Our installers fit compression connectors to coaxial TV and data cable, often on ladders and in cellars.
We want our own hand tool for it: a compression crimper that presses the connector shut along the cable.

1. Volume is 50,000 a year, at a works cost of no more than 8 euros.
2. It takes F, BNC and RCA connectors with finished lengths of 20 to 33 mm, from rear edge to pushing face. Before pressing they are up to 7 mm longer, and loading needs 2 mm more. Rear sleeves are 10 to 12 mm across, the largest ring 14.5 mm.
3. F connectors are pushed on the post inside their 3/8-32 UNEF nut, up to 6.1 mm deep. Centre pins, up to 3.2 mm thick and 10 mm long, must not be touched.
4. Cable jackets are 6.1, 6.9 and 7.6 mm. The cable goes in from the side and stays there when let go.
5. The force climbs to 1.5 kN at the finished length. One hand must manage that with 150 N at its middle, and span no more than 110 mm there when the tool is open.
6. A push of 3 kN leaves no permanent set.
7. The push stays within 0.3 mm of the cable's axis.
8. The length is set without tools, read to 1 mm, and holds for a day's work.
9. Closed, the tool is at most 150 x 36 x 52 mm and 300 g. It stays shut in a bag and after a 1 m drop.
10. It lasts 20,000 connectors in damp places, with an occasional wipe of oil.
11. The maker is a press and moulding shop. It folds strip up to 2 mm thick and allows five minutes of hand assembly per tool.

## Design

**What the connector asks for**

The connector has to be squeezed between its rear edge and a face near its front. The moving side needs 7 + 2 = 9 mm of travel, and its end point must be adjustable over 13 mm. The force is low at first and 1.5 kN at the end. I size the steel for 3 kN.

**Getting 1.5 kN from 150 N**

I take the middle of the hand as 70 mm from the lever's pivot. A plain lever then needs a short arm of 150 x 70 / 1500 = 7 mm. To travel 9 mm it must swing 80 degrees, and the hand would span about 125 mm. That breaks the 110 mm limit.

A toggle puts the leverage where the force is. The link pin sits 17 mm ahead of the pivot, and two 34 mm links push a slider. Over 44 degrees the slider moves 11.1 mm. The effective short arm falls from 20.8 mm open to 5.2 mm shut, so the leverage at the front rib, 96 mm out, rises from 4.6 to 18. At the middle of the hand, 1.5 kN takes 1500 x 5.2 / 70 = 111 N before friction. The open span there is about 95 mm. The lever's tip meets the nose with the links still 17 degrees short of straight, so the toggle can't lock.

**A steel loop inside soft grips**

The jaws push forward on an end plate, and the frame leads that force back to the pivot. A zinc casting is one option, but I estimate a local stress near 400 MPa in 1.6 mm walls beside the end plate. Even walls twice as thick would sit near zinc's yield, and the tool would grow to about 35 mm wide. Two flat side plates would need spacers, more rivets and a separate track for the slider.

I fold one channel from 1.6 mm C45 sheet, within the shop's 2 mm, and harden it. It is 18.8 mm wide inside, for the 14.5 mm ring. Through the floor slots its section is 64 mm², with the push 6.6 mm above the centroid: 3000/64 + 3000 x 6.6 x 9.4/1570 = 165 MPa at the wall tops. The end plate is 4 mm C45, welded into windows in both walls.

At the pivot, each lever cheek loads the axle 3.7 mm inside a wall with about 1.54 kN. A soft 4.9 mm rivet alone would see 1540 x 3.7 / 11.6 = 490 MPa in bending and would yield. A hardened 42CrMo4 bush, 7.35 mm outside, takes this at 1540 x 3.7 / 30.6 = 186 MPa and is also the bearing. The rivet can stay soft enough to spin over.

**Keeping the slider from tipping**

The links push on trunnions that lie on the plunger's axis, so the thrust itself doesn't turn the slider. Their slope presses it on the floor with about 700 N at 3 kN. A long tail runs under two 3.5 mm cross pins, which stop it lifting. The front pin also stops the slider when the lever opens, and the rear one carries a leg of the return spring. These are bought spring pins: they hold in plain punched and sized holes, which suits the cost limit better than ground dowels.

**One screw for every length**

Loose adapters for each connector would get lost and add parts. Instead the plunger is an M6 screw in the slider: one turn moves the tip 1 mm, and a knurled locknut holds it. With the lever shut the tip can stand 19 to about 34 mm from the jaws. Marks every millimetre on the frame's wall are read at the tip.

The tip is 6.5 mm across and, with its 7.5 mm boss, stands 6.5 mm ahead of the knurled head, so it reaches the post in a 6.1 mm deep nut. A 4.5 mm bore takes the centre pins. One of 3.5 mm would leave a 3.2 mm pin only 0.15 mm all round, less than the plunger's side play. The bore is 10.1 mm deep and ends inside the head, as it would leave the 5.3 mm stem a wall of only 0.4 mm.

**Letting the cable in**

A fixed fork with a 7.8 mm mouth lets every cable lift out. One with a 6.2 mm mouth squeezes a 7.6 mm jacket by 1.4 mm. So I use two sprung jaws of hardened 420 stainless steel. Their round lips stand 5.5 mm apart and spread to about 8 mm, above an 8 mm seat. At 6.2 mm they would let a 6.1 mm cable lift out. The jaws turn on pins in the end plate, which backs them against the push.

**Shut in the bag**

A separate catch would need its own pivot and rivet. A 1.8 mm wire bail springs into holes in the frame and needs neither. It lies in a groove across the lever's neck, and the return spring presses the lever up into it. Two lugs on the lower grip make its legs spring 0.5 mm aside before it can swing off.

**Making 50,000 a year for 8 euros**

- Frame and lever core come from progressive dies; links and end plate are blanked. That asks for one thickness per piece, bend radii of 2.4 mm and round holes clear of the bends.
- Plunger, rivet, link pin and nose pins are cold headed. Rivet and pins have small steps in diameter; the plunger's 14 mm head takes several blows.
- The slider is pressed on its side and sintered, with all its outline in one direction.
- The jaws are metal injection moulded, because their outer edges are rounded on both faces.
- Both grips are TPE moulded over the steel and held to it by their shape. This saves gluing, but asks for draft, and for a lever core open below, so that one slide can fill it.
- The springs and bail are bent on a wire former. The locknut is turned from bar.

**Order of assembly**

The end plate is welded in, the frame hardened and blackened, and the lower grip moulded on. Jaws and spring go in from above, the nose pins from the front, and their tails are spun from the open rear. The rear cross pin follows. Lever, return spring, bush, links, slider and plunger are joined outside the frame. This group is lowered in with the lever wide open and slid back under the rear pin. The main rivet is spun over, the front cross pin driven in, and the bail sprung on.

**Check against the brief**

1. *Cost:* not costed; pieces and assembly must be priced against the 8 euros before release. Sheet steel, headed pins, a sintered slider and bought spring pins serve it.
2. *Connectors:* settings and travel met. The settings cover 20 to 33 mm, and 11.1 mm of travel exceeds 9. *Loading:* to be tested. An F connector that is still 7 mm longer leaves 4.1 mm of room, less than the 6.1 mm depth of its nut, so it must be tilted onto the tip.
3. *Posts:* met, with 6.5 mm of reach. *Pins:* missed. The bore's straight part is only 10.1 - 10 = 0.1 mm deeper than the longest pin, so its tolerance must never take it below 10 mm. It leaves a 3.2 mm pin (4.5 - 3.2)/2 = 0.65 mm all round. Side play can use up 0.47 mm of that, so the other 0.18 mm must be checked against thread play and the plunger's droop. A thin cable lying off centre (point 7) can use up more than all of it, so the jaws must be changed first.
4. *Cables:* entry met. All three enter and seat, as the lips spread to 8 mm. Closed, the lips leave 6.1 - 5.5 = 0.6 mm less than the thinnest cable needs, so they can hold all three. That they do so isn't shown until the jaw spring's preload is worked out against the cable's pull.
5. *Hand:* span met at 95 mm. The force is to be tested. At the end, 111 N leaves 39 N for friction and the return spring. Earlier the leverage is lower: 1.6 mm before the end the short arm is 10.3 mm, so a push of 1 kN there would already take 147 N. Friction comes on top, so the connectors' force must be measured over the whole stroke, and the link pin moved if the hand needs more than 150 N.
6. *3 kN:* to be tested. I estimate 450 MPa at worst, in the hardened end plate.
7. *Alignment:* missed, as nothing centres the cable. In the 8 mm seat a 6.1 mm jacket can lie (8 - 6.1)/2 = 0.95 mm off, and a 6.9 mm one 0.55 mm. The jaws must be changed to centre each size. The plunger's share is to be tested under load, as only then is there a push. Both links, 15.8 mm apart, then seat on the trunnions and square the slider. If their lengths differ by 0.04 mm, my guess, the tip stands 0.15 + 0.04 x 40/15.8 = 0.25 mm off, plus what the clamped thread adds. Unloaded, side play lets the tip move 0.15 + 0.3 x 40/38 = 0.47 mm, plus thread play.
8. *Setting:* to be tested, both reading and holding for a day. The marks are 1 mm apart, but they give the finished length only with the lever shut, when the tip stands just 0.5 mm above the wall's edge. With the lever open the tip reads 11 mm more. The locknut then lies just below the walls' edges, and at the longest settings so does the rear of the plunger's head, so a fingertip must turn them from above.
9. *Size:* met, at 134 x 32 x 46 mm over the bail, against 150 x 36 x 52 mm. *Mass:* I aimed at 209 g; the pieces add up to an estimated 240 g, under the limit but still to be weighed. *Bag and drop:* to be tested.
10. *Life and damp:* to be tested. Letting the lever fly open strikes the front cross pin, which I estimate is good for 55,000 releases. Blackened steel needs its oil.
11. *Maker:* folded strip met, at 1.6 mm. Assembly time is to be tested.

One risk remains by choice: nothing limits the force. A 400 N squeeze at the front rib, on a plunger set too long, can approach 400 x 96 / 5.2 = 7.4 kN. A limiter would add parts and cost. But a hardened piece could snap in the hand, on a ladder, so all that carries the push must bear 7.4 kN without breaking. This has to be worked out and tested, and may cost a thicker end plate.

**Open points**

These aren't in the model below yet, and they hold up the release:

- strength at 7.4 kN
- jaws that centre every cable

design.py (build123d, millimetres) builds the pieces and their assembly, and ends with product, the parts list, where each made piece names the folder of its shop programs. Its other words: bodies: what moves as one, the first standing still; joins: how the copies of a body hold; joints: a tree, each at 0 in the pose drawn; after: joints that move first; holds_by: the pair that keeps a setting, or hand, or load; flexible: thin and springy; stops: copies that meet at the end of a range; loops: pins that close a linkage; springs: their two ends; order: each copy with the way it comes from, and how far; show: about six seconds of the product at work; stands: false if it is held, hung or bolted down; set: formed after fitting; comes_out: pulls right out; yearly: how many are made in a year; spec: the ratings, loads, sizes and flows of such a product.

FILE: design.py
"""Coax compression crimper: a toggle lever drives a screw-set plunger toward two sprung jaws."""
from functools import cache
from math import asin, atan2, cos, degrees, hypot, radians, sin, sqrt, tan

from build123d import *


# Layout, shut and latched. An outline is a list of corners: two coordinates, and a radius if the corner is round.
AXIS_Z = 15.5                                       # cable and plunger
PIVOT = (110.5, 22)
LINK_PIN, LINK_L = (93.5, 23.7), 34
OPEN, SHUT = 44, -1.7                               # the lever's travel
BUSH_HOLE, PIN_HOLE, END_HOLE, TRUNNION_HOLE = 7.5, 6, 5, 7   # for the pivot bush, the link pin, what is riveted and the slider's trunnions
PIN_PLAY, LOOSE_PLAY = 0.1, 0.15                    # pins and slider are greased
SHEET, BEND_R, DRAFT = 1.6, 2.4, 1


def trunnion_x(angle):
    """Where the slider's trunnions stand with the lever raised by that angle."""
    crank = Vector(LINK_PIN[0] - PIVOT[0], 0, LINK_PIN[1] - PIVOT[1]).rotate(Axis.Y, angle)
    return PIVOT[0] + crank.X - sqrt(LINK_L**2 - (PIVOT[1] + crank.Z - AXIS_Z) ** 2)


TRUNNION = (trunnion_x(0), AXIS_Z)
STROKE = trunnion_x(OPEN) - trunnion_x(0)           # 11 mm; leverage at the front rib rises from 4.6 to 18

# Frame
FRAME_W, FRAME_Z, FRAME_FRONT, FRAME_REAR = 22, 2.5, -10, 110.5
CHANNEL_W, FLOOR_Z = FRAME_W - 2 * SHEET, FRAME_Z + SHEET
SCALE_Z, NOSE_TOP, REAR_TOP, STEEL_REAR = 18.3, 21.4, 28.2, 116.3
FRAME_WALL = [(FRAME_FRONT, 18.3, 1), (-6.5, NOSE_TOP, 1), (3, NOSE_TOP, 2), (8, SCALE_Z, 2), (48, SCALE_Z, 3), (53.5, 22.8, 6), (100.5, REAR_TOP, 5),
              (112.5, REAR_TOP, 1), (STEEL_REAR, 24, 2), (STEEL_REAR, 16.5, 3), (FRAME_REAR, 7.5, 1)]
TICKS, TICK_L, TICK_LONG, TICK_DEPTH = range(10, 46), 1.3, 2.5, 0.15
KEY_SLOTS, KEY_SLOT = (13, 38), (21, 7.5)           # the grip keys into the floor
KEY_HOLES = [((56, 11.7), 4), ((66, 11.7), 4), ((84, 15), 6), ((96, 15), 8), ((107, 13), 6)]   # and into the walls, clear of the slider's lands

# Jaws
JAW_T, JAW_TOP, JAW_OPEN, JAW_EDGE = 2.5, 19.1, 6.8, 0.3
SEAT_D, LIP_R = 8, 0.5                             # the lips stand 5.5 apart
JAW_PIN, JAW_HOLE = (6.1, 8.2), 1.9                 # y, z
JAW_OUTLINE = [(0.8, FLOOR_Z, 0.6), (2.8, FLOOR_Z, 0.6), (4, 5.3, 1), (9, 5.3, 2.8), (9, 9.2, 5), (8.15, JAW_TOP, 1), (0.2, JAW_TOP)]   # the foot stops on the floor
JAW_HOOK, JAW_HOOK_D = (6.2, 12.2), 1.5

# Jaw spring: a V with coils at its apex, whose hooked ends draw the jaws together
JAW_WIRE, JAW_COILS, JAW_COIL_R, JAW_COIL_PITCH, APEX_Z, HOOK_R, HOOK_L = 0.6, 2, 1.9, 0.65, 3.5, 1, 3.2
HOOK_Y = JAW_HOOK[0] - (JAW_HOOK_D - JAW_WIRE) / 2
HALF_V = atan2(HOOK_Y, JAW_HOOK[1] - APEX_Z)
JAW_LEG, JAW_WRAP = HOOK_Y / sin(HALF_V) - JAW_COIL_R / tan(HALF_V), 360 * JAW_COILS + 180 - 2 * degrees(HALF_V)
HOOK_ENDS = [(HOOK_R - HOOK_L, side * HOOK_Y, JAW_HOOK[1]) for side in (1, -1)]

# End plate: it backs the jaws up to their tops. It lies in a window of each wall, is welded there from outside and hardened with the frame
PLATE_T, PLATE_TOP, PLATE_HOLE, LINING = 4, 19, 2.5, 0.8
PLATE_X = -JAW_T - PLATE_T
NOTCH_Z = AXIS_Z - 5
PLATE_HALF = [(FRAME_W / 2, FLOOR_Z, 1), (FRAME_W / 2, PLATE_TOP, 1), (6.9, PLATE_TOP, 1), (4.7, NOTCH_Z - LINING, 5.5)]
PLATE_OUTLINE = PLATE_HALF + [(-y, z, radius) for y, z, radius in reversed(PLATE_HALF)]
WINDOW_W, WINDOW_TOP, WINDOW_R = PLATE_T + LOOSE_PLAY, PLATE_TOP + LOOSE_PLAY, 0.8

# Nose pins: each goes in from the front, turns in the end plate and is riveted in its jaw. Collar and shoulder set the jaw's float
NOSE_PIN_D, NOSE_PIN_L, NOSE_PIN_TAIL = PLATE_HOLE - LOOSE_PLAY, 14.8, JAW_HOLE - PIN_PLAY
NOSE_COLLAR_D, NOSE_COLLAR_L, NOSE_COLLAR_X, NOSE_HEAD_D, NOSE_HEAD_H = 3, 1.5, PLATE_X - LOOSE_PLAY, 3, 0.7
NOSE_PIN_BODY = [(0, -NOSE_PIN_L), (NOSE_PIN_D / 2, -NOSE_PIN_L, 1.1), (NOSE_PIN_D / 2, NOSE_COLLAR_X - NOSE_COLLAR_L), (NOSE_COLLAR_D / 2, NOSE_COLLAR_X - NOSE_COLLAR_L + 0.3),
                 (NOSE_COLLAR_D / 2, NOSE_COLLAR_X), (NOSE_PIN_D / 2, NOSE_COLLAR_X), (NOSE_PIN_D / 2, -JAW_T), (NOSE_PIN_TAIL / 2, -JAW_T)]

# Both grips: the mould's fine grain is left off
GROOVE_W, GROOVE_DEPTH, RIB_L, RIB_DEPTH = 0.8, 0.4, 8, 0.7

# Lower grip
GRIP_W, GRIP_EDGE, GRIP_CORNER = 27, 2, 4
NOSE = [(-10.3, 0), (-14.9, 5.3), (-12, 19), (-9.5, NOSE_TOP)]
FACET_W, FACET_BACKS = 3.2, (4.2, 5.5, 3.2)         # the three facets round the nose
GRIP_SIDE = [*NOSE, (4.5, NOSE_TOP), (18, 13), (50.5, 13), (57.3, 19.5), (85.5, 19.5), (100.3, REAR_TOP), (115, REAR_TOP), (118.5, 22.5), (118, 7), (112.5, 0)]
HEX_AF, HEX_FLOOR = 14, -7.5                        # pocket round the cable
NOTCH = [(-7, 23), (-4.1, NOTCH_Z, 4.7), (4.1, NOTCH_Z, 4.7), (7, 23)]
NOSE_SLOT, NOSE_HOLE = (14, 2.2), 3.2
PEEN_D, ACCESS_D = 9, 4                             # holes in the far side, to set the main rivet and drive the guide pins in
GRIP_GROOVE = [(-0.8, -1), (7.7, 8.8), (52.5, 8.8), (58, 15.5), (85.8, 15.5), (96.2, 3.7), (96.2, -1)]
GRIP_RIB_X, GRIP_RIB_PITCH, GRIP_RIB_LEAN, GRIP_RIB_TOPS = 13.8, 14.3, 40, (7, 7, 7, 13.6, 13.6)
RECESS, RECESS_START, RECESS_SLOPE = [(97, 4.2), (111.3, 4.2), (115.2, 8), (115.7, 20), (97, 20)], (99.5, 4.2), 2
POST_X, POST_D, POST_H = 4.9, 3.6, 6                # keeps the jaw spring's hooks in their holes
LUG_AT, LUG, LUG_H, LUG_LEAN = (0.9, 18.2), (4.5, 2), 1.2, 12   # detents: the bail's legs spring 0.5 aside to pass them

# Lever core
CORE_W, CORE_TOP, CORE_FRONT, WEB_END = 13, 40, -4, 80
CORE_ROOM_W, WEB_Z = CORE_W - 2 * SHEET, CORE_TOP - SHEET
CORE_CHEEK = [(CORE_FRONT, 33.3, 1), (45, 33.3, 10), (62, 31, 5), (76, 26, 10), (90.5, 17.7, 6), (STEEL_REAR, 16, 5.5), (STEEL_REAR, 27, 4.5), (WEB_END, 34.3, 1)]

# Lever grip
LEVER_W, LEVER_CROWN, CROWN_SLOPE, LEVER_EDGE = 18.3, 6.5, 3, 1.3
LEVER_BACK, LEVER_REAR_R = [(-1, 42.6), (40, 45.6), (109, 36.2)], 14.5
LEVER_UNDER = [(-5, 25.3), (4.3, 25.3, 3), (13, 32, 12), (36, 32, 80), (56, 30.2, 40), (95.2, 30.2, 2), (100, 26), (101.5, 14.5, 6), (117, 14.5, 6), (121, 22)]
TIP_ROWS = [(-12.4, 25.2, 21, 18.6, 43), (-5.5, 24.9, 12, 18.8, 42.7), (0.5, 24.8, 2, 20, 43.5), (4.5, 26.5, 0, 17.5, 42)]   # foot x, foot z, lean, width, top z
TIP_CORNERS, TIP_CROWN, TIP_EDGE = (2.6, 5), 0.8, 2.2
CHIN, CHIN_EDGE = [(-13, 32.5), (-13, 22), (-6.6, 22)], 2   # the facet under the tip's face
TIP_OPENING, TIP_OPENING_AT = (2.8, 4.6), (5.2, 35)
LEVER_ROOM = [(-6.1, 10), (-5.5, WEB_Z), (WEB_END, WEB_Z), (105, 33.3, 10), (116.9, 27.5, 5), (117.2, 10)]   # clears connector and spring
LEVER_GROOVE = [(7.8, 47), (10.3, 35), (24, 35.4), (40, 34.7), (56, 33), (60, 37), (86.5, 37), (93, 41), (93, 47)]
LEVER_RIB_X, LEVER_RIB_PITCH, LEVER_RIB_LEAN, LEVER_RIB_FEET = 40.2, 12.3, -30, (38.4, 38.4, 38.1, 36.7)

# Links, and the link pin, whose ends are spun flush into their countersinks
LINK_T, LINK_Y, LINK_SINK = 2.5, 6.65, 6
LINK_OUTLINE = [(-6.5, -6.7, 6.4), (LINK_L + 5.5, -5.4, 5.3), (LINK_L + 5.5, 5.4, 5.3), (-6.5, 6.7, 6.4)]
PIN_D, PIN_END_D, LINK_FACE = PIN_HOLE - LOOSE_PLAY, END_HOLE - PIN_PLAY, LINK_Y + LINK_T
PIN_SHOULDER = [(PIN_END_D / 2, LINK_Y), (PIN_D / 2, LINK_Y)]

# Main pivot: the lever and its spring ride on a hardened bush, and the rivet draws both walls against the bush's ends
BUSH_D, BUSH_L, BUSH_EDGE = BUSH_HOLE - LOOSE_PLAY, CHANNEL_W - PIN_PLAY, 0.3
RIVET_NECK_D, RIVET_NECK_L, RIVET_TAIL_D, RIVET_TAIL_H = 6.5, (GRIP_W - FRAME_W) / 2, 6.8, 1.2
RIVET_HEAD_D, RIVET_HEAD_H, RIVET_DOME = 8, 1.8, 0.2
RIVET_BODY = [(0, RIVET_HEAD_H), (RIVET_HEAD_D / 2, RIVET_HEAD_H - RIVET_DOME, 0.8), (RIVET_HEAD_D / 2, 0),
              (RIVET_NECK_D / 2, 0), (RIVET_NECK_D / 2, -RIVET_NECK_L), (PIN_END_D / 2, -RIVET_NECK_L)]

# Slider: its long tail runs on the floor under two guide pins; the trunnions' ends and two lands on the tail run between the walls
SLIDER_W, SLIDER_FRONT, SLIDER_HEAD, SLIDER_TOP, SLIDER_REAR, TAIL_TOP = 12.2, 55.5, 10, 21.3, 98.5, 7.7
SLIDER_OUTLINE = [(SLIDER_FRONT, FLOOR_Z, 1), (SLIDER_REAR, FLOOR_Z, 0.8), (SLIDER_REAR, TAIL_TOP, 0.8), (SLIDER_FRONT + SLIDER_HEAD, TAIL_TOP, 1),
                  (SLIDER_FRONT + SLIDER_HEAD, SLIDER_TOP, 2), (SLIDER_FRONT + 2, SLIDER_TOP, 0.8), (SLIDER_FRONT, SLIDER_TOP - 1.3, 0.8)]
TRUNNION_D, TRUNNION_ROOT, LANDS_W = TRUNNION_HOLE - LOOSE_PLAY, 0.5, CHANNEL_W - 2 * LOOSE_PLAY
LAND = [(SLIDER_REAR - 8, 6, 0.5), (SLIDER_REAR, 6), (SLIDER_REAR, TAIL_TOP + 1), (SLIDER_REAR - 8, TAIL_TOP + 1)]

# Guide pins: ISO 8752 spring pins, driven through both walls once the grip is on, their slots to the rear.
# The front one stops the slider's head when the lever is open; the rear one carries the return spring
GUIDE_D, GUIDE_L, GUIDE_WALL, GUIDE_CHAMFER, GUIDE_SLOT = 3.5, 24, 0.75, 0.6, 0.4
GUIDE_PLAY = 0.25                                   # over the tail; between the walls the pins spring open and take some of it
GUIDE_END = -FRAME_W / 2 - GUIDE_CHAMFER
GUIDES = [(x, TAIL_TOP + GUIDE_PLAY + GUIDE_D / 2) for x in (SLIDER_FRONT + SLIDER_HEAD + STROKE + GUIDE_D / 2, 90)]

# Plunger and locknut
THREAD_D, PITCH, BLANK_D, RUN_OUT = 6, 1, 5.3, 1.5  # M6 6g, rolled on a blank of its pitch diameter
GAP, GAP_MOST = 20.5, 34.5                          # jaws to tip: as set for an F connector, and screwed right in
TIP_D, TIP_L, BOSS_D, HEAD_Z = 6.5, 3.5, 7.5, 6.5   # reaches the post in an F connector's 3/8-32 UNEF nut, which is 6.1 deep at most
BORE_D, BORE_L, PLUNGER_L = 4.5, 10.1, 43           # the bore takes an F connector's conductor or a 3.2 RCA pin, and ends inside the head
KNURL_D, KNURL_L, KNURL_TEETH, KNURL_DEPTH, CHAMFER = 14, 5, 44, 0.3, 0.5
NUT_L, COLLAR_D, NECK_L = 9, 12, 1
SINK_D = 7.6                                        # lets the nut run up over the thread's end
STEM_Z = HEAD_Z + KNURL_L
KNURL_RIM = [(KNURL_D / 2 - CHAMFER, 0), (KNURL_D / 2, CHAMFER), (KNURL_D / 2, KNURL_L - CHAMFER), (KNURL_D / 2 - CHAMFER, KNURL_L)]
PLUNGER_HEAD = [(0, 0), (TIP_D / 2, 0, 0.3), (TIP_D / 2, TIP_L), (BOSS_D / 2, TIP_L + 0.3), (BOSS_D / 2, HEAD_Z, 0.3),
                *((r, HEAD_Z + z) for r, z in KNURL_RIM), (BLANK_D / 2, STEM_Z, 0.3)]

# Return spring on the pivot bush, between the bend of the lever's web and the rear guide pin
SPRING_WIRE, SPRING_R, SPRING_COILS, SPRING_PITCH = 1.6, 5.1, 4, 1.65
SPRING_Y, SPRING_TIP, SPRING_OVER = -3.6, (76, WEB_Z - 0.45), 4


def spring_leg(to, beside):
    """Slope and length of a line to that point which passes so far above the pivot."""
    run, rise = PIVOT[0] - to[0], to[1] - PIVOT[1]
    return degrees(atan2(rise, run) - asin(beside / hypot(run, rise))), sqrt(run**2 + rise**2 - beside**2)


UPPER_SLOPE, UPPER_LEG = spring_leg(SPRING_TIP, SPRING_R + SPRING_WIRE / 2)
LOWER_SLOPE, LOWER_LEG = spring_leg(GUIDES[1], -SPRING_R - (SPRING_WIRE + GUIDE_D) / 2)
SPRING_WRAP = 360 * SPRING_COILS + 180 - UPPER_SLOPE + LOWER_SLOPE

# Bail
BAIL_AT, BAIL_WIRE, BAIL_HOLE = (2.5, 16.5), 1.8, 2
BAIL_R, BAIL_LEG, BAIL_BEND, BAIL_LEAN, BAIL_SEAT_R = 15.1, 12.2, 2, 2.5, 4
BAIL_SWING, BAIL_OFF = [-220.5, 18], -130

# Places
PLATE_PLACE = Pos(PLATE_X, 0, 0)
GUIDE_PLACES = [Pos(x, GUIDE_END, z) * Rot(90, 0, 90) for x, z in GUIDES]
SPRING_PLACE = Pos(PIVOT[0], SPRING_Y, PIVOT[1]) * Rot(-90, 0, UPPER_SLOPE - 90)
JAW_SPRING_PLACE = Plane((HOOK_R, 0, APEX_Z + JAW_COIL_R / sin(HALF_V)), x_dir=(0, -cos(HALF_V), -sin(HALF_V)), z_dir=(1, 0, 0)).location
BAIL_PLACE = Pos(BAIL_AT[0], 0, BAIL_AT[1]) * Rot(0, BAIL_LEAN, 0)
LINK_SLOPE = degrees(asin((LINK_PIN[1] - AXIS_Z) / LINK_L))


def outline(corners):
    """A face through corners, rounded where they carry a radius."""
    face = Face(Wire.make_polygon([corner[:2] for corner in corners]))
    for x, y, *radius in corners:
        if radius:
            face = face.fillet_2d(radius[0], [face.vertices().sort_by_distance((x, y, 0))[0]])
    return face if face.normal_at().Z > 0 else -face


def prism(corners, width=2 * GRIP_W, plane=Plane.XZ):
    with BuildPart() as solid:
        with BuildSketch(plane):
            add(outline(corners))
        extrude(amount=width / 2, both=True)
    return solid.part


def both_ends(half):
    """A profile (radius, z) and its mirror image below z = 0."""
    return half + [(r, -z, *radius) for r, z, *radius in reversed(half)]


def turned(profile):
    """Corners (radius, z) revolved about z."""
    with BuildPart() as solid:
        with BuildSketch(Plane.XZ):
            add(outline(profile))
        revolve(axis=Axis.Z)
    return solid.part


def bent(path, d):
    with BuildPart() as wire:
        with BuildSketch(Plane(path @ 0, z_dir=path % 0)):
            Circle(d / 2)
        sweep(path=path)
    return wire.part


def leg_end(coil, end, length):
    return coil @ end + Vector((coil % end).X, (coil % end).Y).normalized() * length


def cross_hole(at, d):
    with BuildPart() as hole:
        with BuildSketch(Plane.XZ), Locations(at):
            Circle(d / 2)
        extrude(amount=GRIP_W, both=True)
    return hole.part


def trough(width, back, edge, radius):
    """A long bar along x, from the height back, where its corners are round, to the height edge."""
    return prism([(-width / 2, edge), (-width / 2, back, radius), (width / 2, back, radius), (width / 2, edge)], 260, Plane.YZ)


def groove(path, core):
    """What a groove along the path takes off a grip; core(depth) is the grip so far under its skin."""
    with BuildPart() as cutter:
        with BuildSketch(Plane.XZ):
            with BuildLine():
                FilletPolyline(path, radius=1)
                offset(amount=GROOVE_W / 2)
            make_face()
        extrude(amount=GRIP_W, both=True)
        add(core(GROOVE_DEPTH), mode=Mode.SUBTRACT)
    return cutter.part


def scallop(core, x, lean, low, high):
    """The ramp in front of a rib, between two heights. The rib leans back from (x, 0)."""
    slant, start = tan(radians(lean)), x - RIB_L
    with BuildPart() as cutter:
        add(prism([(at + slant * z, z) for at, z in ((start + 0.2, low), (x, low), (x, high), (start + 0.2, high))]))
        loft([(core(depth) & Plane((at, 0, 0), z_dir=(1, 0, -slant))).face() for at, depth in ((start, -0.05), (x + 0.5, RIB_DEPTH))], ruled=True, mode=Mode.SUBTRACT)
    return cutter.part


def knurl(z):
    with BuildPart() as flutes:
        with BuildSketch(Plane.XY.offset(z)), PolarLocations(KNURL_D / 2, KNURL_TEETH):
            RegularPolygon(KNURL_DEPTH, 4)
        extrude(amount=KNURL_L)
    return flutes.part


@cache
def folded_frame():
    with BuildPart() as frame:
        add(trough(FRAME_W, FRAME_Z, 30, BEND_R + SHEET))
        add(trough(CHANNEL_W, FLOOR_Z, 31, BEND_R), mode=Mode.SUBTRACT)
        add(prism([(FRAME_FRONT, 0), *FRAME_WALL, (FRAME_REAR, 0)]), mode=Mode.INTERSECT)
        with BuildSketch(), Locations([(x, 0) for x in KEY_SLOTS]):
            SlotOverall(*KEY_SLOT)
        extrude(amount=FLOOR_Z, mode=Mode.SUBTRACT)
        with GridLocations(0, CHANNEL_W - 2 * BEND_R + FRAME_W, 1, 2):
            add(prism([(PLATE_X, 0), (PLATE_X + WINDOW_W, 0), (PLATE_X + WINDOW_W, WINDOW_TOP, WINDOW_R), (PLATE_X, WINDOW_TOP, WINDOW_R)], FRAME_W), mode=Mode.SUBTRACT)
        add([cross_hole(at, d) for at, d in (*KEY_HOLES, (PIVOT, END_HOLE), (BAIL_AT, BAIL_HOLE))], mode=Mode.SUBTRACT)
        add([cross_hole(at, GUIDE_D) for at in GUIDES], mode=Mode.SUBTRACT)
    return frame.part


def make_frame():
    with BuildPart() as frame:
        add(folded_frame())
        for length, ticks in ((TICK_L, [x for x in TICKS if x % 5]), (TICK_LONG, TICKS[::5])):
            with BuildSketch(Plane.XY.offset(SCALE_Z - length)), Locations([(x, -FRAME_W / 2) for x in ticks]):
                RegularPolygon(TICK_DEPTH, 4)
            extrude(amount=length + 1, mode=Mode.SUBTRACT)
    return frame.part


def make_end_plate():
    with BuildPart() as plate:
        with BuildSketch(Plane.YZ):
            add(outline(PLATE_OUTLINE))
            with Locations((0, JAW_PIN[1])), GridLocations(2 * JAW_PIN[0], 0, 2, 1):
                Circle(PLATE_HOLE / 2, mode=Mode.SUBTRACT)
        extrude(amount=PLATE_T)
    return plate.part


def make_guide_pin():
    with BuildPart() as pin, Locations((0, 0, -GUIDE_L / 2)):
        Cylinder(GUIDE_D / 2, GUIDE_L)
        chamfer(pin.edges().filter_by(GeomType.CIRCLE), GUIDE_CHAMFER, GUIDE_WALL / 2)
        Cylinder(GUIDE_D / 2 - GUIDE_WALL, GUIDE_L, mode=Mode.SUBTRACT)
        Box(GUIDE_SLOT, GUIDE_D, GUIDE_L, align=(Align.CENTER, Align.MAX, Align.CENTER), mode=Mode.SUBTRACT)
    return pin.part


@cache
def grip_core(depth):
    half, foot, corner = GRIP_W / 2 - depth, depth + GRIP_W / 2 * tan(radians(DRAFT)), GRIP_CORNER - depth
    return prism([(0, depth), (half, foot, corner), (half, 30), (-half, 30), (-half, foot, corner)], 260, Plane.YZ)

def grip_body():
    """The lower grip's outer form, with draft from the middle plane."""
    half, slope = GRIP_W / 2, tan(radians(RECESS_SLOPE))
    with BuildPart() as body:
        add(prism(GRIP_SIDE, GRIP_W))
        draft(body.faces().filter_by(Axis.Y, reverse=True), Plane.XZ, DRAFT)
        for (x0, z0), (x1, z1), back in zip(NOSE, NOSE[1:], FACET_BACKS):
            way = Vector(x1 - x0, 0, z1 - z0).normalized()
            split(bisect_by=Plane((x0, FACET_W - half, z0), z_dir=way.cross(Vector(way.Z * back, -FACET_W, -way.X * back))))
        offset(amount=-GRIP_EDGE, kind=Kind.INTERSECTION)   # in and out again rounds every outer edge
        fillet(body.edges().sort_by_distance((50, -half, 0))[0], GRIP_CORNER - GRIP_EDGE)
        offset(amount=GRIP_EDGE)
        split(bisect_by=Plane.XZ)
        with BuildSketch(Plane.XZ.offset(half - GRIP_EDGE)), Locations(LUG_AT):
            SlotOverall(*LUG, rotation=90 - LUG_LEAN)
        extrude(amount=GRIP_EDGE + LUG_H)
        fillet(body.faces().sort_by(Axis.Y)[0].edges(), LUG[1] / 2 - 0.1)
        with BuildPart(mode=Mode.SUBTRACT):                 # the recess at the rear runs out forward and upward
            add(prism(RECESS))
            split(bisect_by=Plane((RECESS_START[0], -half, RECESS_START[1]), z_dir=(slope, -1, -slope)))
        mirror(about=Plane.XZ)
    return body.part


def grip_room():
    """The channel inside the frame. It is open at the rear, where the peen for the nose pins comes in"""
    with BuildPart() as room:
        add(trough(CHANNEL_W, FLOOR_Z, 40, BEND_R))
        add(prism([(-JAW_T - 0.3, 40), (-JAW_T, WINDOW_TOP), (-JAW_T, 0), (120, 0), (120, 40)]), mode=Mode.INTERSECT)
        with BuildSketch(Plane.XY.offset(FRAME_Z)), Locations((POST_X, 0)):
            Circle(POST_D / 2)
        extrude(amount=POST_H, taper=DRAFT, mode=Mode.SUBTRACT)
    return room.part


def nose_openings():
    """Hexagon pocket, cable notch, the slot by which the mould holds the frame's floor, and the pins' holes."""
    front = NOSE[1][0] - 2
    with BuildPart() as openings:
        with BuildSketch(Plane.YZ.offset(HEX_FLOOR)), Locations((0, AXIS_Z)):
            RegularPolygon(HEX_AF / 2, 6, major_radius=False, rotation=30)
        extrude(amount=front - HEX_FLOOR, taper=-DRAFT)
        with BuildSketch(Plane.YZ.offset(1 - JAW_T)):
            add(outline(NOTCH))
        extrude(amount=front, taper=-DRAFT)
        with BuildSketch(Plane.YZ.offset(FRAME_FRONT)), Locations((0, FRAME_Z + NOSE_SLOT[1] / 2 - 0.1)):
            Rectangle(*NOSE_SLOT)
        extrude(amount=front - FRAME_FRONT, taper=-DRAFT)
        with Locations([Plane((PLATE_X, side * JAW_PIN[0], JAW_PIN[1]), z_dir=(-1, 0, 0)) for side in (1, -1)]):
            Cylinder(PLATE_HOLE / 2, 2 * PLATE_T)
            Cone(NOSE_HOLE / 2, NOSE_HOLE / 2 + 0.1, PLATE_X - front, align=(Align.CENTER, Align.CENTER, Align.MIN))
    return openings.part


def guide_openings():
    """Left by the mould's core pins, which keep the guide pins' holes free."""
    with BuildPart() as openings:
        with BuildSketch(Plane.XZ.offset(-GUIDE_END)), Locations(GUIDES):
            Circle(GUIDE_D / 2)
        extrude(amount=-FRAME_W - 1)
        with BuildSketch(Plane.XZ.offset(-FRAME_W / 2)), Locations(GUIDES):
            Circle(ACCESS_D / 2)
        extrude(amount=-10)
    return openings.part


def plate_seams():
    """The gaps between the end plate and its windows, which the welds fill."""
    with BuildPart() as seams, GridLocations(0, FRAME_W - SHEET, 1, 2):
        add(prism([(PLATE_X, FLOOR_Z), (PLATE_X + WINDOW_W, FLOOR_Z), (PLATE_X + WINDOW_W, WINDOW_TOP), (PLATE_X, WINDOW_TOP)], SHEET))
    return seams.part


def make_lower_grip():
    with BuildPart() as grip:
        add(grip_body())
        add(groove(GRIP_GROOVE, grip_core), mode=Mode.SUBTRACT)
        add([scallop(grip_core, GRIP_RIB_X + i * GRIP_RIB_PITCH, GRIP_RIB_LEAN, -1, top) for i, top in enumerate(GRIP_RIB_TOPS)], mode=Mode.SUBTRACT)
        for room in (grip_room(), folded_frame(), PLATE_PLACE * make_end_plate(), plate_seams(), guide_openings(), nose_openings()):
            add(room, mode=Mode.SUBTRACT)
        add(cross_hole(BAIL_AT, BAIL_HOLE), mode=Mode.SUBTRACT)
        for side, d in ((1, RIVET_NECK_D + PIN_PLAY), (-1, PEEN_D)):   # both ends of the rivet bear on the steel
            with BuildSketch(Plane.XZ), Locations(PIVOT):
                Circle(d / 2)
            extrude(amount=side * GRIP_W, mode=Mode.SUBTRACT)
    return grip.part


def make_jaw():
    with BuildPart() as jaw:
        with BuildSketch(Plane.YZ) as face:
            add(outline(JAW_OUTLINE))
            with Locations((0, AXIS_Z)):
                Circle(SEAT_D / 2, mode=Mode.SUBTRACT)
            fillet(face.vertices().sort_by_distance((0, JAW_TOP, 0))[0], LIP_R)
            with Locations(JAW_PIN):
                Circle(JAW_HOLE / 2, mode=Mode.SUBTRACT)
            with Locations(JAW_HOOK):
                Circle(JAW_HOOK_D / 2, mode=Mode.SUBTRACT)
        extrude(amount=JAW_T / 2, both=True)
        fillet([edge for side in jaw.faces().filter_by(Axis.X) for edge in side.outer_wire().edges()], JAW_EDGE)
    return jaw.part


def make_nose_pin():
    """As set."""
    return turned([*NOSE_PIN_BODY, (NOSE_PIN_TAIL / 2, 0), (NOSE_HEAD_D / 2, 0), (NOSE_HEAD_D / 2, NOSE_HEAD_H, 0.4), (0, NOSE_HEAD_H)])


def make_jaw_spring():
    with BuildLine() as path:
        coil = Helix(JAW_COIL_PITCH, JAW_COIL_PITCH * JAW_WRAP / 360, JAW_COIL_R)
        for end, length in ((0, -JAW_LEG), (1, JAW_LEG)):
            knee = leg_end(coil, end, length)
            FilletPolyline(coil @ end, knee, (knee.X, knee.Y, -HOOK_L), radius=HOOK_R)
    return bent(path.wire(), JAW_WIRE)


@cache
def make_lever_core():
    with BuildPart() as core:
        add(trough(CORE_W, CORE_TOP, 10, BEND_R + SHEET))
        add(trough(CORE_ROOM_W, WEB_Z, 9, BEND_R), mode=Mode.SUBTRACT)
        add(prism([(CORE_FRONT, CORE_TOP + 1), *CORE_CHEEK, (WEB_END, CORE_TOP + 1)]), mode=Mode.INTERSECT)
        add([cross_hole(PIVOT, BUSH_HOLE), cross_hole(LINK_PIN, PIN_HOLE)], mode=Mode.SUBTRACT)
    return core.part


@cache
def lever_bar(depth):
    """One half of the lever's crowned bar, so far under its skin."""
    with BuildPart() as bar:
        with BuildSketch(Plane.XZ):
            with BuildLine():
                back = ThreePointArc(LEVER_BACK)
                rear = JernArc(back @ 1, back % 1, LEVER_REAR_R, -125)
                Polyline(rear @ 1, (LEVER_BACK[0][0], 5), LEVER_BACK[0])
            make_face()
            offset(amount=-depth, kind=Kind.INTERSECTION)
        extrude(amount=LEVER_W / 2 - depth)
        draft(bar.faces().filter_by(GeomType.CYLINDER), Plane.XZ, CROWN_SLOPE)
        fillet(bar.faces().sort_by(Axis.Y)[0].edges().filter_by(GeomType.CIRCLE), LEVER_CROWN - depth)
    return bar.part


def lever_tip():
    """One half of the deep tip; it flares to the shoulder that keeps the bail."""
    low_r, top_r = TIP_CORNERS
    with BuildPart() as tip:
        for x, z, lean, width, top in TIP_ROWS:
            half, high = width / 2, (top - z) / cos(radians(lean))
            with BuildSketch(Plane.YZ.offset(x).shift_origin((x, 0, z)).rotated((0, lean, 0))):
                add(outline([(-half, 0, low_r), (half, 0, low_r), (half, high - TIP_CROWN, top_r), (0, high, 25), (-half, high - TIP_CROWN, top_r)]))
        loft()
        fillet(tip.faces().filter_by(GeomType.PLANE).sort_by(Axis.X)[0].edges(), TIP_EDGE)
        add(prism(CHIN), mode=Mode.SUBTRACT)
        fillet(tip.edges(Select.NEW), CHIN_EDGE)
        split(bisect_by=Plane.XZ)
    return tip.part


def lever_room():
    with BuildPart() as room:
        add(prism(LEVER_ROOM))
        add(trough(CORE_ROOM_W, WEB_Z, 9, BEND_R), mode=Mode.INTERSECT)
    return room.part


def tip_openings():
    """Left by the two supports that hold the core's front end in the mould."""
    with BuildPart() as openings:
        with BuildSketch(Plane.YZ.offset(CORE_FRONT)), Locations((0, TIP_OPENING_AT[1])), GridLocations(2 * TIP_OPENING_AT[0], 0, 2, 1):
            Rectangle(*TIP_OPENING)
        extrude(amount=-10, taper=-DRAFT)
    return openings.part


def make_lever_grip():
    with BuildPart() as grip:
        add(lever_bar(0))
        add(prism([(LEVER_UNDER[0][0], 0), *LEVER_UNDER, (LEVER_UNDER[-1][0], 0)]), mode=Mode.SUBTRACT)
        side = grip.faces().sort_by(Axis.Y)[0]
        fillet(side.edges().filter_by_position(Axis.X, 0, 99).filter_by_position(Axis.Z, 0, 33), LEVER_EDGE)   # the lower edge, as far as the hub
        add(groove(LEVER_GROOVE, lever_bar), mode=Mode.SUBTRACT)
        add([scallop(lever_bar, LEVER_RIB_X + i * LEVER_RIB_PITCH, LEVER_RIB_LEAN, foot, 48) for i, foot in enumerate(LEVER_RIB_FEET)], mode=Mode.SUBTRACT)
        add(lever_tip())
        with Locations(BAIL_PLACE * Pos(0, 0, BAIL_LEG) * Rot(0, 90, 0)):   # the bail's seat across the neck
            Torus(BAIL_R - BAIL_WIRE / 2 + BAIL_SEAT_R, BAIL_SEAT_R, mode=Mode.SUBTRACT)
        mirror(about=Plane.XZ)
        for room in (lever_room(), make_lever_core(), tip_openings(), cross_hole(PIVOT, BUSH_HOLE)):
            add(room, mode=Mode.SUBTRACT)
    return grip.part


def make_link_pin():
    """As set. Its shoulders hold the links apart, so they swing freely and can't leave the slider's trunnions."""
    return turned(both_ends([(0, LINK_FACE), (LINK_SINK / 2, LINK_FACE), (PIN_END_D / 2, LINK_FACE - (LINK_SINK - PIN_END_D) / 2), *PIN_SHOULDER]))


def make_link():
    with BuildPart() as link:
        with BuildSketch():
            add(outline(LINK_OUTLINE))
            Circle(TRUNNION_HOLE / 2, mode=Mode.SUBTRACT)
        extrude(amount=LINK_T)
        with Locations((LINK_L, 0, LINK_T)):
            CounterSinkHole(END_HOLE / 2, LINK_SINK / 2, counter_sink_angle=90)
    return link.part


def slider_blank():
    with BuildPart() as slider:
        add(prism(SLIDER_OUTLINE, SLIDER_W))
        add(prism(SLIDER_OUTLINE, LANDS_W) & prism(LAND))
        with BuildSketch(Plane.XZ), Locations(TRUNNION):
            Circle(TRUNNION_D / 2)
        extrude(amount=LANDS_W / 2, both=True)
        fillet(slider.edges(Select.LAST).filter_by(GeomType.CIRCLE).filter_by_position(Axis.Y, -LINK_Y, LINK_Y), TRUNNION_ROOT)
    return slider.part


def make_slider():
    with BuildPart() as slider:
        add(slider_blank())
        with BuildSketch(Plane.YZ.offset(SLIDER_FRONT)), Locations((0, AXIS_Z)):
            Circle(THREAD_D / 2)
        extrude(amount=SLIDER_HEAD, mode=Mode.SUBTRACT)
    return slider.part


def make_plunger():
    with BuildPart() as plunger:
        add(turned([*PLUNGER_HEAD, (BLANK_D / 2, STEM_Z + RUN_OUT), (THREAD_D / 2, STEM_Z + RUN_OUT), (THREAD_D / 2, PLUNGER_L), (0, PLUNGER_L)]))
        add(knurl(HEAD_Z), mode=Mode.SUBTRACT)
        add(turned([(0, 0), (BORE_D / 2, 0), (BORE_D / 2, BORE_L), (0, BORE_L + 0.3 * BORE_D)]), mode=Mode.SUBTRACT)
    return plunger.part


def make_locknut():
    collar, neck_end = COLLAR_D / 2, KNURL_L + NECK_L
    with BuildPart() as nut:
        add(turned([(THREAD_D / 2, (SINK_D - THREAD_D) / 2), (SINK_D / 2, 0), *KNURL_RIM, (collar - CHAMFER, KNURL_L), (collar - CHAMFER, neck_end), (collar, neck_end + CHAMFER), (collar, NUT_L), (THREAD_D / 2, NUT_L)]))
        add(knurl(0), mode=Mode.SUBTRACT)
    return nut.part


def spring_path():
    with BuildLine() as path:
        coil = Helix(SPRING_PITCH, SPRING_PITCH * SPRING_WRAP / 360, SPRING_R)
        for end, length in ((0, -UPPER_LEG), (1, LOWER_LEG + SPRING_OVER)):
            Line(coil @ end, leg_end(coil, end, length))
    return path.wire()


def make_return_spring():
    return bent(spring_path(), SPRING_WIRE)


def make_pivot_bush():
    with BuildPart() as bush:
        Cylinder(BUSH_D / 2, BUSH_L)
        chamfer(bush.edges().filter_by(GeomType.CIRCLE), BUSH_EDGE)
        Hole(END_HOLE / 2)
    return bush.part


def make_main_rivet():
    """As set: the neck bears on the near wall and the spun tail on the far one"""
    wall = -RIVET_NECK_L - FRAME_W
    return turned([*RIVET_BODY, (PIN_END_D / 2, wall), (RIVET_TAIL_D / 2, wall), (RIVET_TAIL_D / 2, wall - RIVET_TAIL_H, 0.8), (0, wall - RIVET_TAIL_H)])


def make_bail():
    with BuildLine() as path:
        FilletPolyline((0, -CHANNEL_W / 2, 0), (0, -BAIL_R, 0), (0, -BAIL_R, BAIL_LEG), radius=BAIL_BEND)
        ThreePointArc((0, -BAIL_R, BAIL_LEG), (0, 0, BAIL_LEG + BAIL_R), (0, BAIL_R, BAIL_LEG))
        FilletPolyline((0, BAIL_R, BAIL_LEG), (0, BAIL_R, 0), (0, CHANNEL_W / 2, 0), radius=BAIL_BEND)
    return bent(path.wire(), BAIL_WIRE)

if __name__ == "__main__":
    assembly = Compound(children=[
        Location() * make_frame(),  # Frame-1
        PLATE_PLACE * make_end_plate(),  # End plate-1
        *[place * make_guide_pin() for place in GUIDE_PLACES],  # Guide pin
        Location() * make_lower_grip(),  # Lower grip-1
        *[Pos(-JAW_T / 2, 0, 0) * Rot(0, 0, turn) * make_jaw() for turn in (0, 180)],  # Jaw
        *[Pos(0, side * JAW_PIN[0], JAW_PIN[1]) * Rot(0, 90, 0) * make_nose_pin() for side in (1, -1)],  # Nose pin
        JAW_SPRING_PLACE * make_jaw_spring(),  # Jaw spring-1
        Location() * make_lever_core(),  # Lever core-1
        Location() * make_lever_grip(),  # Lever grip-1
        Pos(LINK_PIN[0], 0, LINK_PIN[1]) * Rot(90, 0, 0) * make_link_pin(),  # Link pin-1
        *[Pos(TRUNNION[0], -side * LINK_Y, AXIS_Z) * Rot(side * 90, 0, side * LINK_SLOPE) * make_link() for side in (1, -1)],  # Link
        Location() * make_slider(),  # Slider-1
        Pos(GAP, 0, AXIS_Z) * Rot(0, 90, 0) * make_plunger(),  # Plunger-1
        Pos(SLIDER_FRONT - NUT_L, 0, AXIS_Z) * Rot(0, 90, 0) * make_locknut(),  # Locknut-1
        SPRING_PLACE * make_return_spring(),  # Return spring-1
        Pos(PIVOT[0], 0, PIVOT[1]) * Rot(90, 0, 0) * make_pivot_bush(),  # Pivot bush-1
        Pos(PIVOT[0], -GRIP_W / 2, PIVOT[1]) * Rot(90, 0, 0) * make_main_rivet(),  # Main rivet-1
        BAIL_PLACE * make_bail(),  # Bail-1
    ])


def middle(at):
    return [at[0], 0, at[1]]


def thread(male, start, end):
    return [{"male": male, "d": THREAD_D, "pitch": PITCH, "from": start, "to": end}]


BLACK, RED = "blackened steel", "#d8141c plastic"
X, Y, UP, DOWN, NEAR = [1, 0, 0], [0, 1, 0], [0, 0, 1], [0, 0, -1], [0, -1, 0]
TIP = [GAP, 0, AXIS_Z]
SCREW_IN, SCREW_OUT = (360 * mm / PITCH for mm in (GAP_MOST - GAP, SLIDER_FRONT - NUT_L - GAP - PLUNGER_L - PITCH))
SPRING_ENDS = [list((SPRING_PLACE * spring_path()) @ end) for end in (0, 1)]
product = {
    "name": "Coax compression crimper",
    "yearly": 50000,
    "stands": False,
    "pieces": {
        "Frame": {"folder": "frame", "material": "steel C45", "finish": BLACK},
        "End plate": {"folder": "end_plate", "material": "steel C45", "finish": BLACK},
        "Guide pin": {"bought": f"slotted spring pin ISO 8752 {GUIDE_D} x {GUIDE_L}, heavy duty, 9.06 kN", "material": "spring steel", "finish": "oiled spring steel", "grams": 1.1},
        "Lower grip": {"folder": "lower_grip", "material": "TPE", "finish": RED},
        "Jaw": {"folder": "jaw", "material": "stainless steel 420", "finish": "polished stainless steel"},
        "Nose pin": {"folder": "nose_pin", "material": "stainless steel 304", "finish": "stainless steel", "set": True},
        "Jaw spring": {"folder": "jaw_spring", "material": "spring steel", "finish": BLACK, "flexible": True},
        "Lever core": {"folder": "lever_core", "material": "steel C45", "finish": BLACK},
        "Lever grip": {"folder": "lever_grip", "material": "TPE", "finish": RED},
        "Link pin": {"folder": "link_pin", "material": "case-hardening steel 16MnCr5", "finish": BLACK, "set": True},
        "Link": {"folder": "link", "material": "steel C45", "finish": BLACK},
        "Slider": {"folder": "slider", "material": "sintered steel", "finish": BLACK, "threads": thread(False, [SLIDER_FRONT, 0, AXIS_Z], [SLIDER_FRONT + SLIDER_HEAD, 0, AXIS_Z])},
        "Plunger": {"folder": "plunger", "material": "bolt steel 23MnB4", "finish": BLACK, "threads": thread(True, [0, 0, STEM_Z + RUN_OUT], [0, 0, PLUNGER_L])},
        "Locknut": {"folder": "locknut", "material": "free-cutting steel 11SMnPb30", "finish": BLACK, "threads": thread(False, [0, 0, (SINK_D - THREAD_D) / 2], [0, 0, NUT_L])},
        "Return spring": {"folder": "return_spring", "material": "spring steel", "finish": BLACK},
        "Pivot bush": {"folder": "pivot_bush", "material": "alloy steel 42CrMo4", "finish": BLACK},
        "Main rivet": {"folder": "main_rivet", "material": "bolt steel 23MnB4", "finish": BLACK, "set": True},
        "Bail": {"folder": "bail", "material": "spring steel", "finish": BLACK, "flexible": True},   # only while it is sprung in
    },
    "bodies": {"frame": ["Frame-1"], "lever": ["Lever core-1", "Lever grip-1"], "links": ["Link-1", "Link-2", "Link pin-1"], "slider": ["Slider-1"],
               "plunger": ["Plunger-1"], "locknut": ["Locknut-1"], "far jaw": ["Jaw-1", "Nose pin-1"], "near jaw": ["Jaw-2", "Nose pin-2"], "bail": ["Bail-1"]},
    "joins": [["End plate-1", "Frame-1", "weld"],   # TIG, flush, along both sides of each window
              ["Lower grip-1", "Frame-1", "overmould"], ["Lower grip-1", "End plate-1", "overmould"], ["Lever grip-1", "Lever core-1", "overmould"],
              ["Guide pin-1", "Frame-1", "press"], ["Guide pin-2", "Frame-1", "press"], ["Nose pin-1", "Jaw-1", "stake"], ["Nose pin-2", "Jaw-2", "stake"],
              ["Link pin-1", "Link-1", "stake"], ["Link pin-1", "Link-2", "stake"], ["Main rivet-1", "Frame-1", "stake"]],
    "joints": [
        {"name": "bail", "type": "hinge", "on": "frame", "moves": "bail", "at": middle(BAIL_AT), "axis": Y, "range": BAIL_SWING, "after": {"lever": SHUT},
         "holds_by": ["Bail-1", "Lever grip-1"]},   # when latched; off the lever it hangs free
        {"name": "lever", "type": "hinge", "on": "frame", "moves": "lever", "at": middle(PIVOT), "axis": Y, "range": [SHUT, OPEN], "after": {"bail": BAIL_OFF}},
        {"name": "links", "type": "hinge", "on": "lever", "moves": "links", "at": middle(LINK_PIN), "axis": Y},
        {"name": "slider", "type": "slide", "on": "frame", "moves": "slider", "at": middle(TRUNNION), "axis": X},
        {"name": "plunger", "type": "screw", "on": "slider", "moves": "plunger", "at": TIP, "axis": X, "pitch": PITCH, "range": [SCREW_OUT, SCREW_IN], "comes_out": True,
         "after": {"locknut": -SCREW_IN}, "holds_by": ["Locknut-1", "Slider-1"]},
        {"name": "locknut", "type": "screw", "on": "plunger", "moves": "locknut", "at": TIP, "axis": X, "pitch": PITCH, "range": [-SCREW_IN, 0]},   # further if the plunger stands further out
        {"name": "far jaw", "type": "hinge", "on": "frame", "moves": "far jaw", "at": [0, *JAW_PIN], "axis": [-1, 0, 0], "range": [0, JAW_OPEN]},
        {"name": "near jaw", "type": "hinge", "on": "frame", "moves": "near jaw", "at": [0, -JAW_PIN[0], JAW_PIN[1]], "axis": X, "range": [0, JAW_OPEN]},
    ],
    "loops": [{"between": ["links", "slider"], "at": middle(TRUNNION), "axis": Y}],
    "stops": [{"joint": "lever", "at": OPEN, "between": ["Slider-1", "Guide pin-1"]}, {"joint": "lever", "at": SHUT, "between": ["Lever grip-1", "Lower grip-1"]},
              *[{"joint": "bail", "at": at, "between": ["Bail-1", grip]} for at, grip in zip(BAIL_SWING, ("Lower grip-1", "Lever grip-1"))],
              {"joint": "locknut", "at": 0, "between": ["Locknut-1", "Slider-1"]},
              *[{"joint": joint, "at": at, "between": [jaw, "Frame-1"]} for joint, jaw in (("far jaw", "Jaw-1"), ("near jaw", "Jaw-2")) for at in (0, JAW_OPEN)]],
    "springs": [{"copy": "Return spring-1", "from": ["lever", SPRING_ENDS[0]], "to": ["frame", SPRING_ENDS[1]]},
                {"copy": "Jaw spring-1", "from": ["far jaw", HOOK_ENDS[0]], "to": ["near jaw", HOOK_ENDS[1]]}],
    "order": [   # each grip is moulded round its steel, not pushed on; plunger and locknut are screwed on
        {"put": ["Frame-1"]},
        {"put": ["End plate-1"], "from": NEAR, "travel": 30},
        {"put": ["Lower grip-1"], "from": DOWN, "travel": 35},
        {"group": "jaws", "steps": [{"put": ["Jaw spring-1"]}, {"put": ["Jaw-1", "Jaw-2"], "from": [-1, 0, 0], "travel": 6}]},
        {"put": ["@jaws"], "from": UP, "travel": 25},
        {"put": ["Nose pin-1", "Nose pin-2"], "from": [-1, 0, 0], "travel": 20},
        {"put": ["Guide pin-2"], "from": Y, "travel": 28},
        {"group": "lever", "steps": [{"put": ["Lever core-1"]}, {"put": ["Lever grip-1"], "from": UP, "travel": 35}]},
        {"group": "plunger", "steps": [{"put": ["Plunger-1"]}, {"put": ["Locknut-1"], "from": X, "travel": 20}]},
        {"group": "drive", "steps": [
            {"put": ["@lever"]},
            {"put": ["Return spring-1"], "from": DOWN, "travel": 30},
            {"put": ["Pivot bush-1"], "from": Y, "travel": 25},
            {"put": ["Link pin-1"], "from": Y, "travel": 25},
            {"put": ["Link-1"], "from": NEAR, "travel": 10},
            {"put": ["Slider-1"], "from": Y, "travel": 25},
            {"put": ["Link-2"], "from": Y, "travel": 10},
            {"put": ["@plunger"], "path": [[-12, 0, 0], [0, 0, -20]]}]},
        {"put": ["@drive"], "path": [[-12, 0, 0], [0, 0, 40]]},
        {"put": ["Main rivet-1"], "from": NEAR, "travel": 35},
        {"put": ["Guide pin-1"], "from": Y, "travel": 28},
        {"put": ["Bail-1"], "from": UP, "travel": 35},   # one end at a time, so that it takes no set
    ],
    "show": [{"move": {"lever": SHUT}, "seconds": 0.3}, {"move": {"bail": BAIL_OFF}, "seconds": 0.7}, {"move": {"lever": OPEN}, "seconds": 0.8},
             {"move": {"locknut": -1080}, "seconds": 0.5}, {"move": {"plunger": 1080}, "seconds": 0.6},
             {"move": {"far jaw": JAW_OPEN, "near jaw": JAW_OPEN}, "seconds": 0.3}, {"move": {"far jaw": 0, "near jaw": 0}, "seconds": 0.3},
             {"move": {"lever": SHUT}, "seconds": 1.1}, {"move": {"lever": OPEN}, "seconds": 0.6}, {"move": {"lever": SHUT}, "seconds": 0.6},
             {"move": {"bail": 0}, "seconds": 0.5}, {"move": {"lever": 0}, "seconds": 0.2}],
    "spec": {"size": [134, 32, 46], "grams": 209,
             "work": [{"drive": "lever", "by": "hand", "out": "slider", "travel": 11, "newtons": 1500}],
             "loads": [{"on": "Plunger-1", "newtons": 3000, "way": X, "at": TIP},
                       *[{"on": jaw, "newtons": 1500, "way": [-1, 0, 0], "at": [0, side * 5, AXIS_Z]} for jaw, side in (("Jaw-1", 1), ("Jaw-2", -1))]]},
}
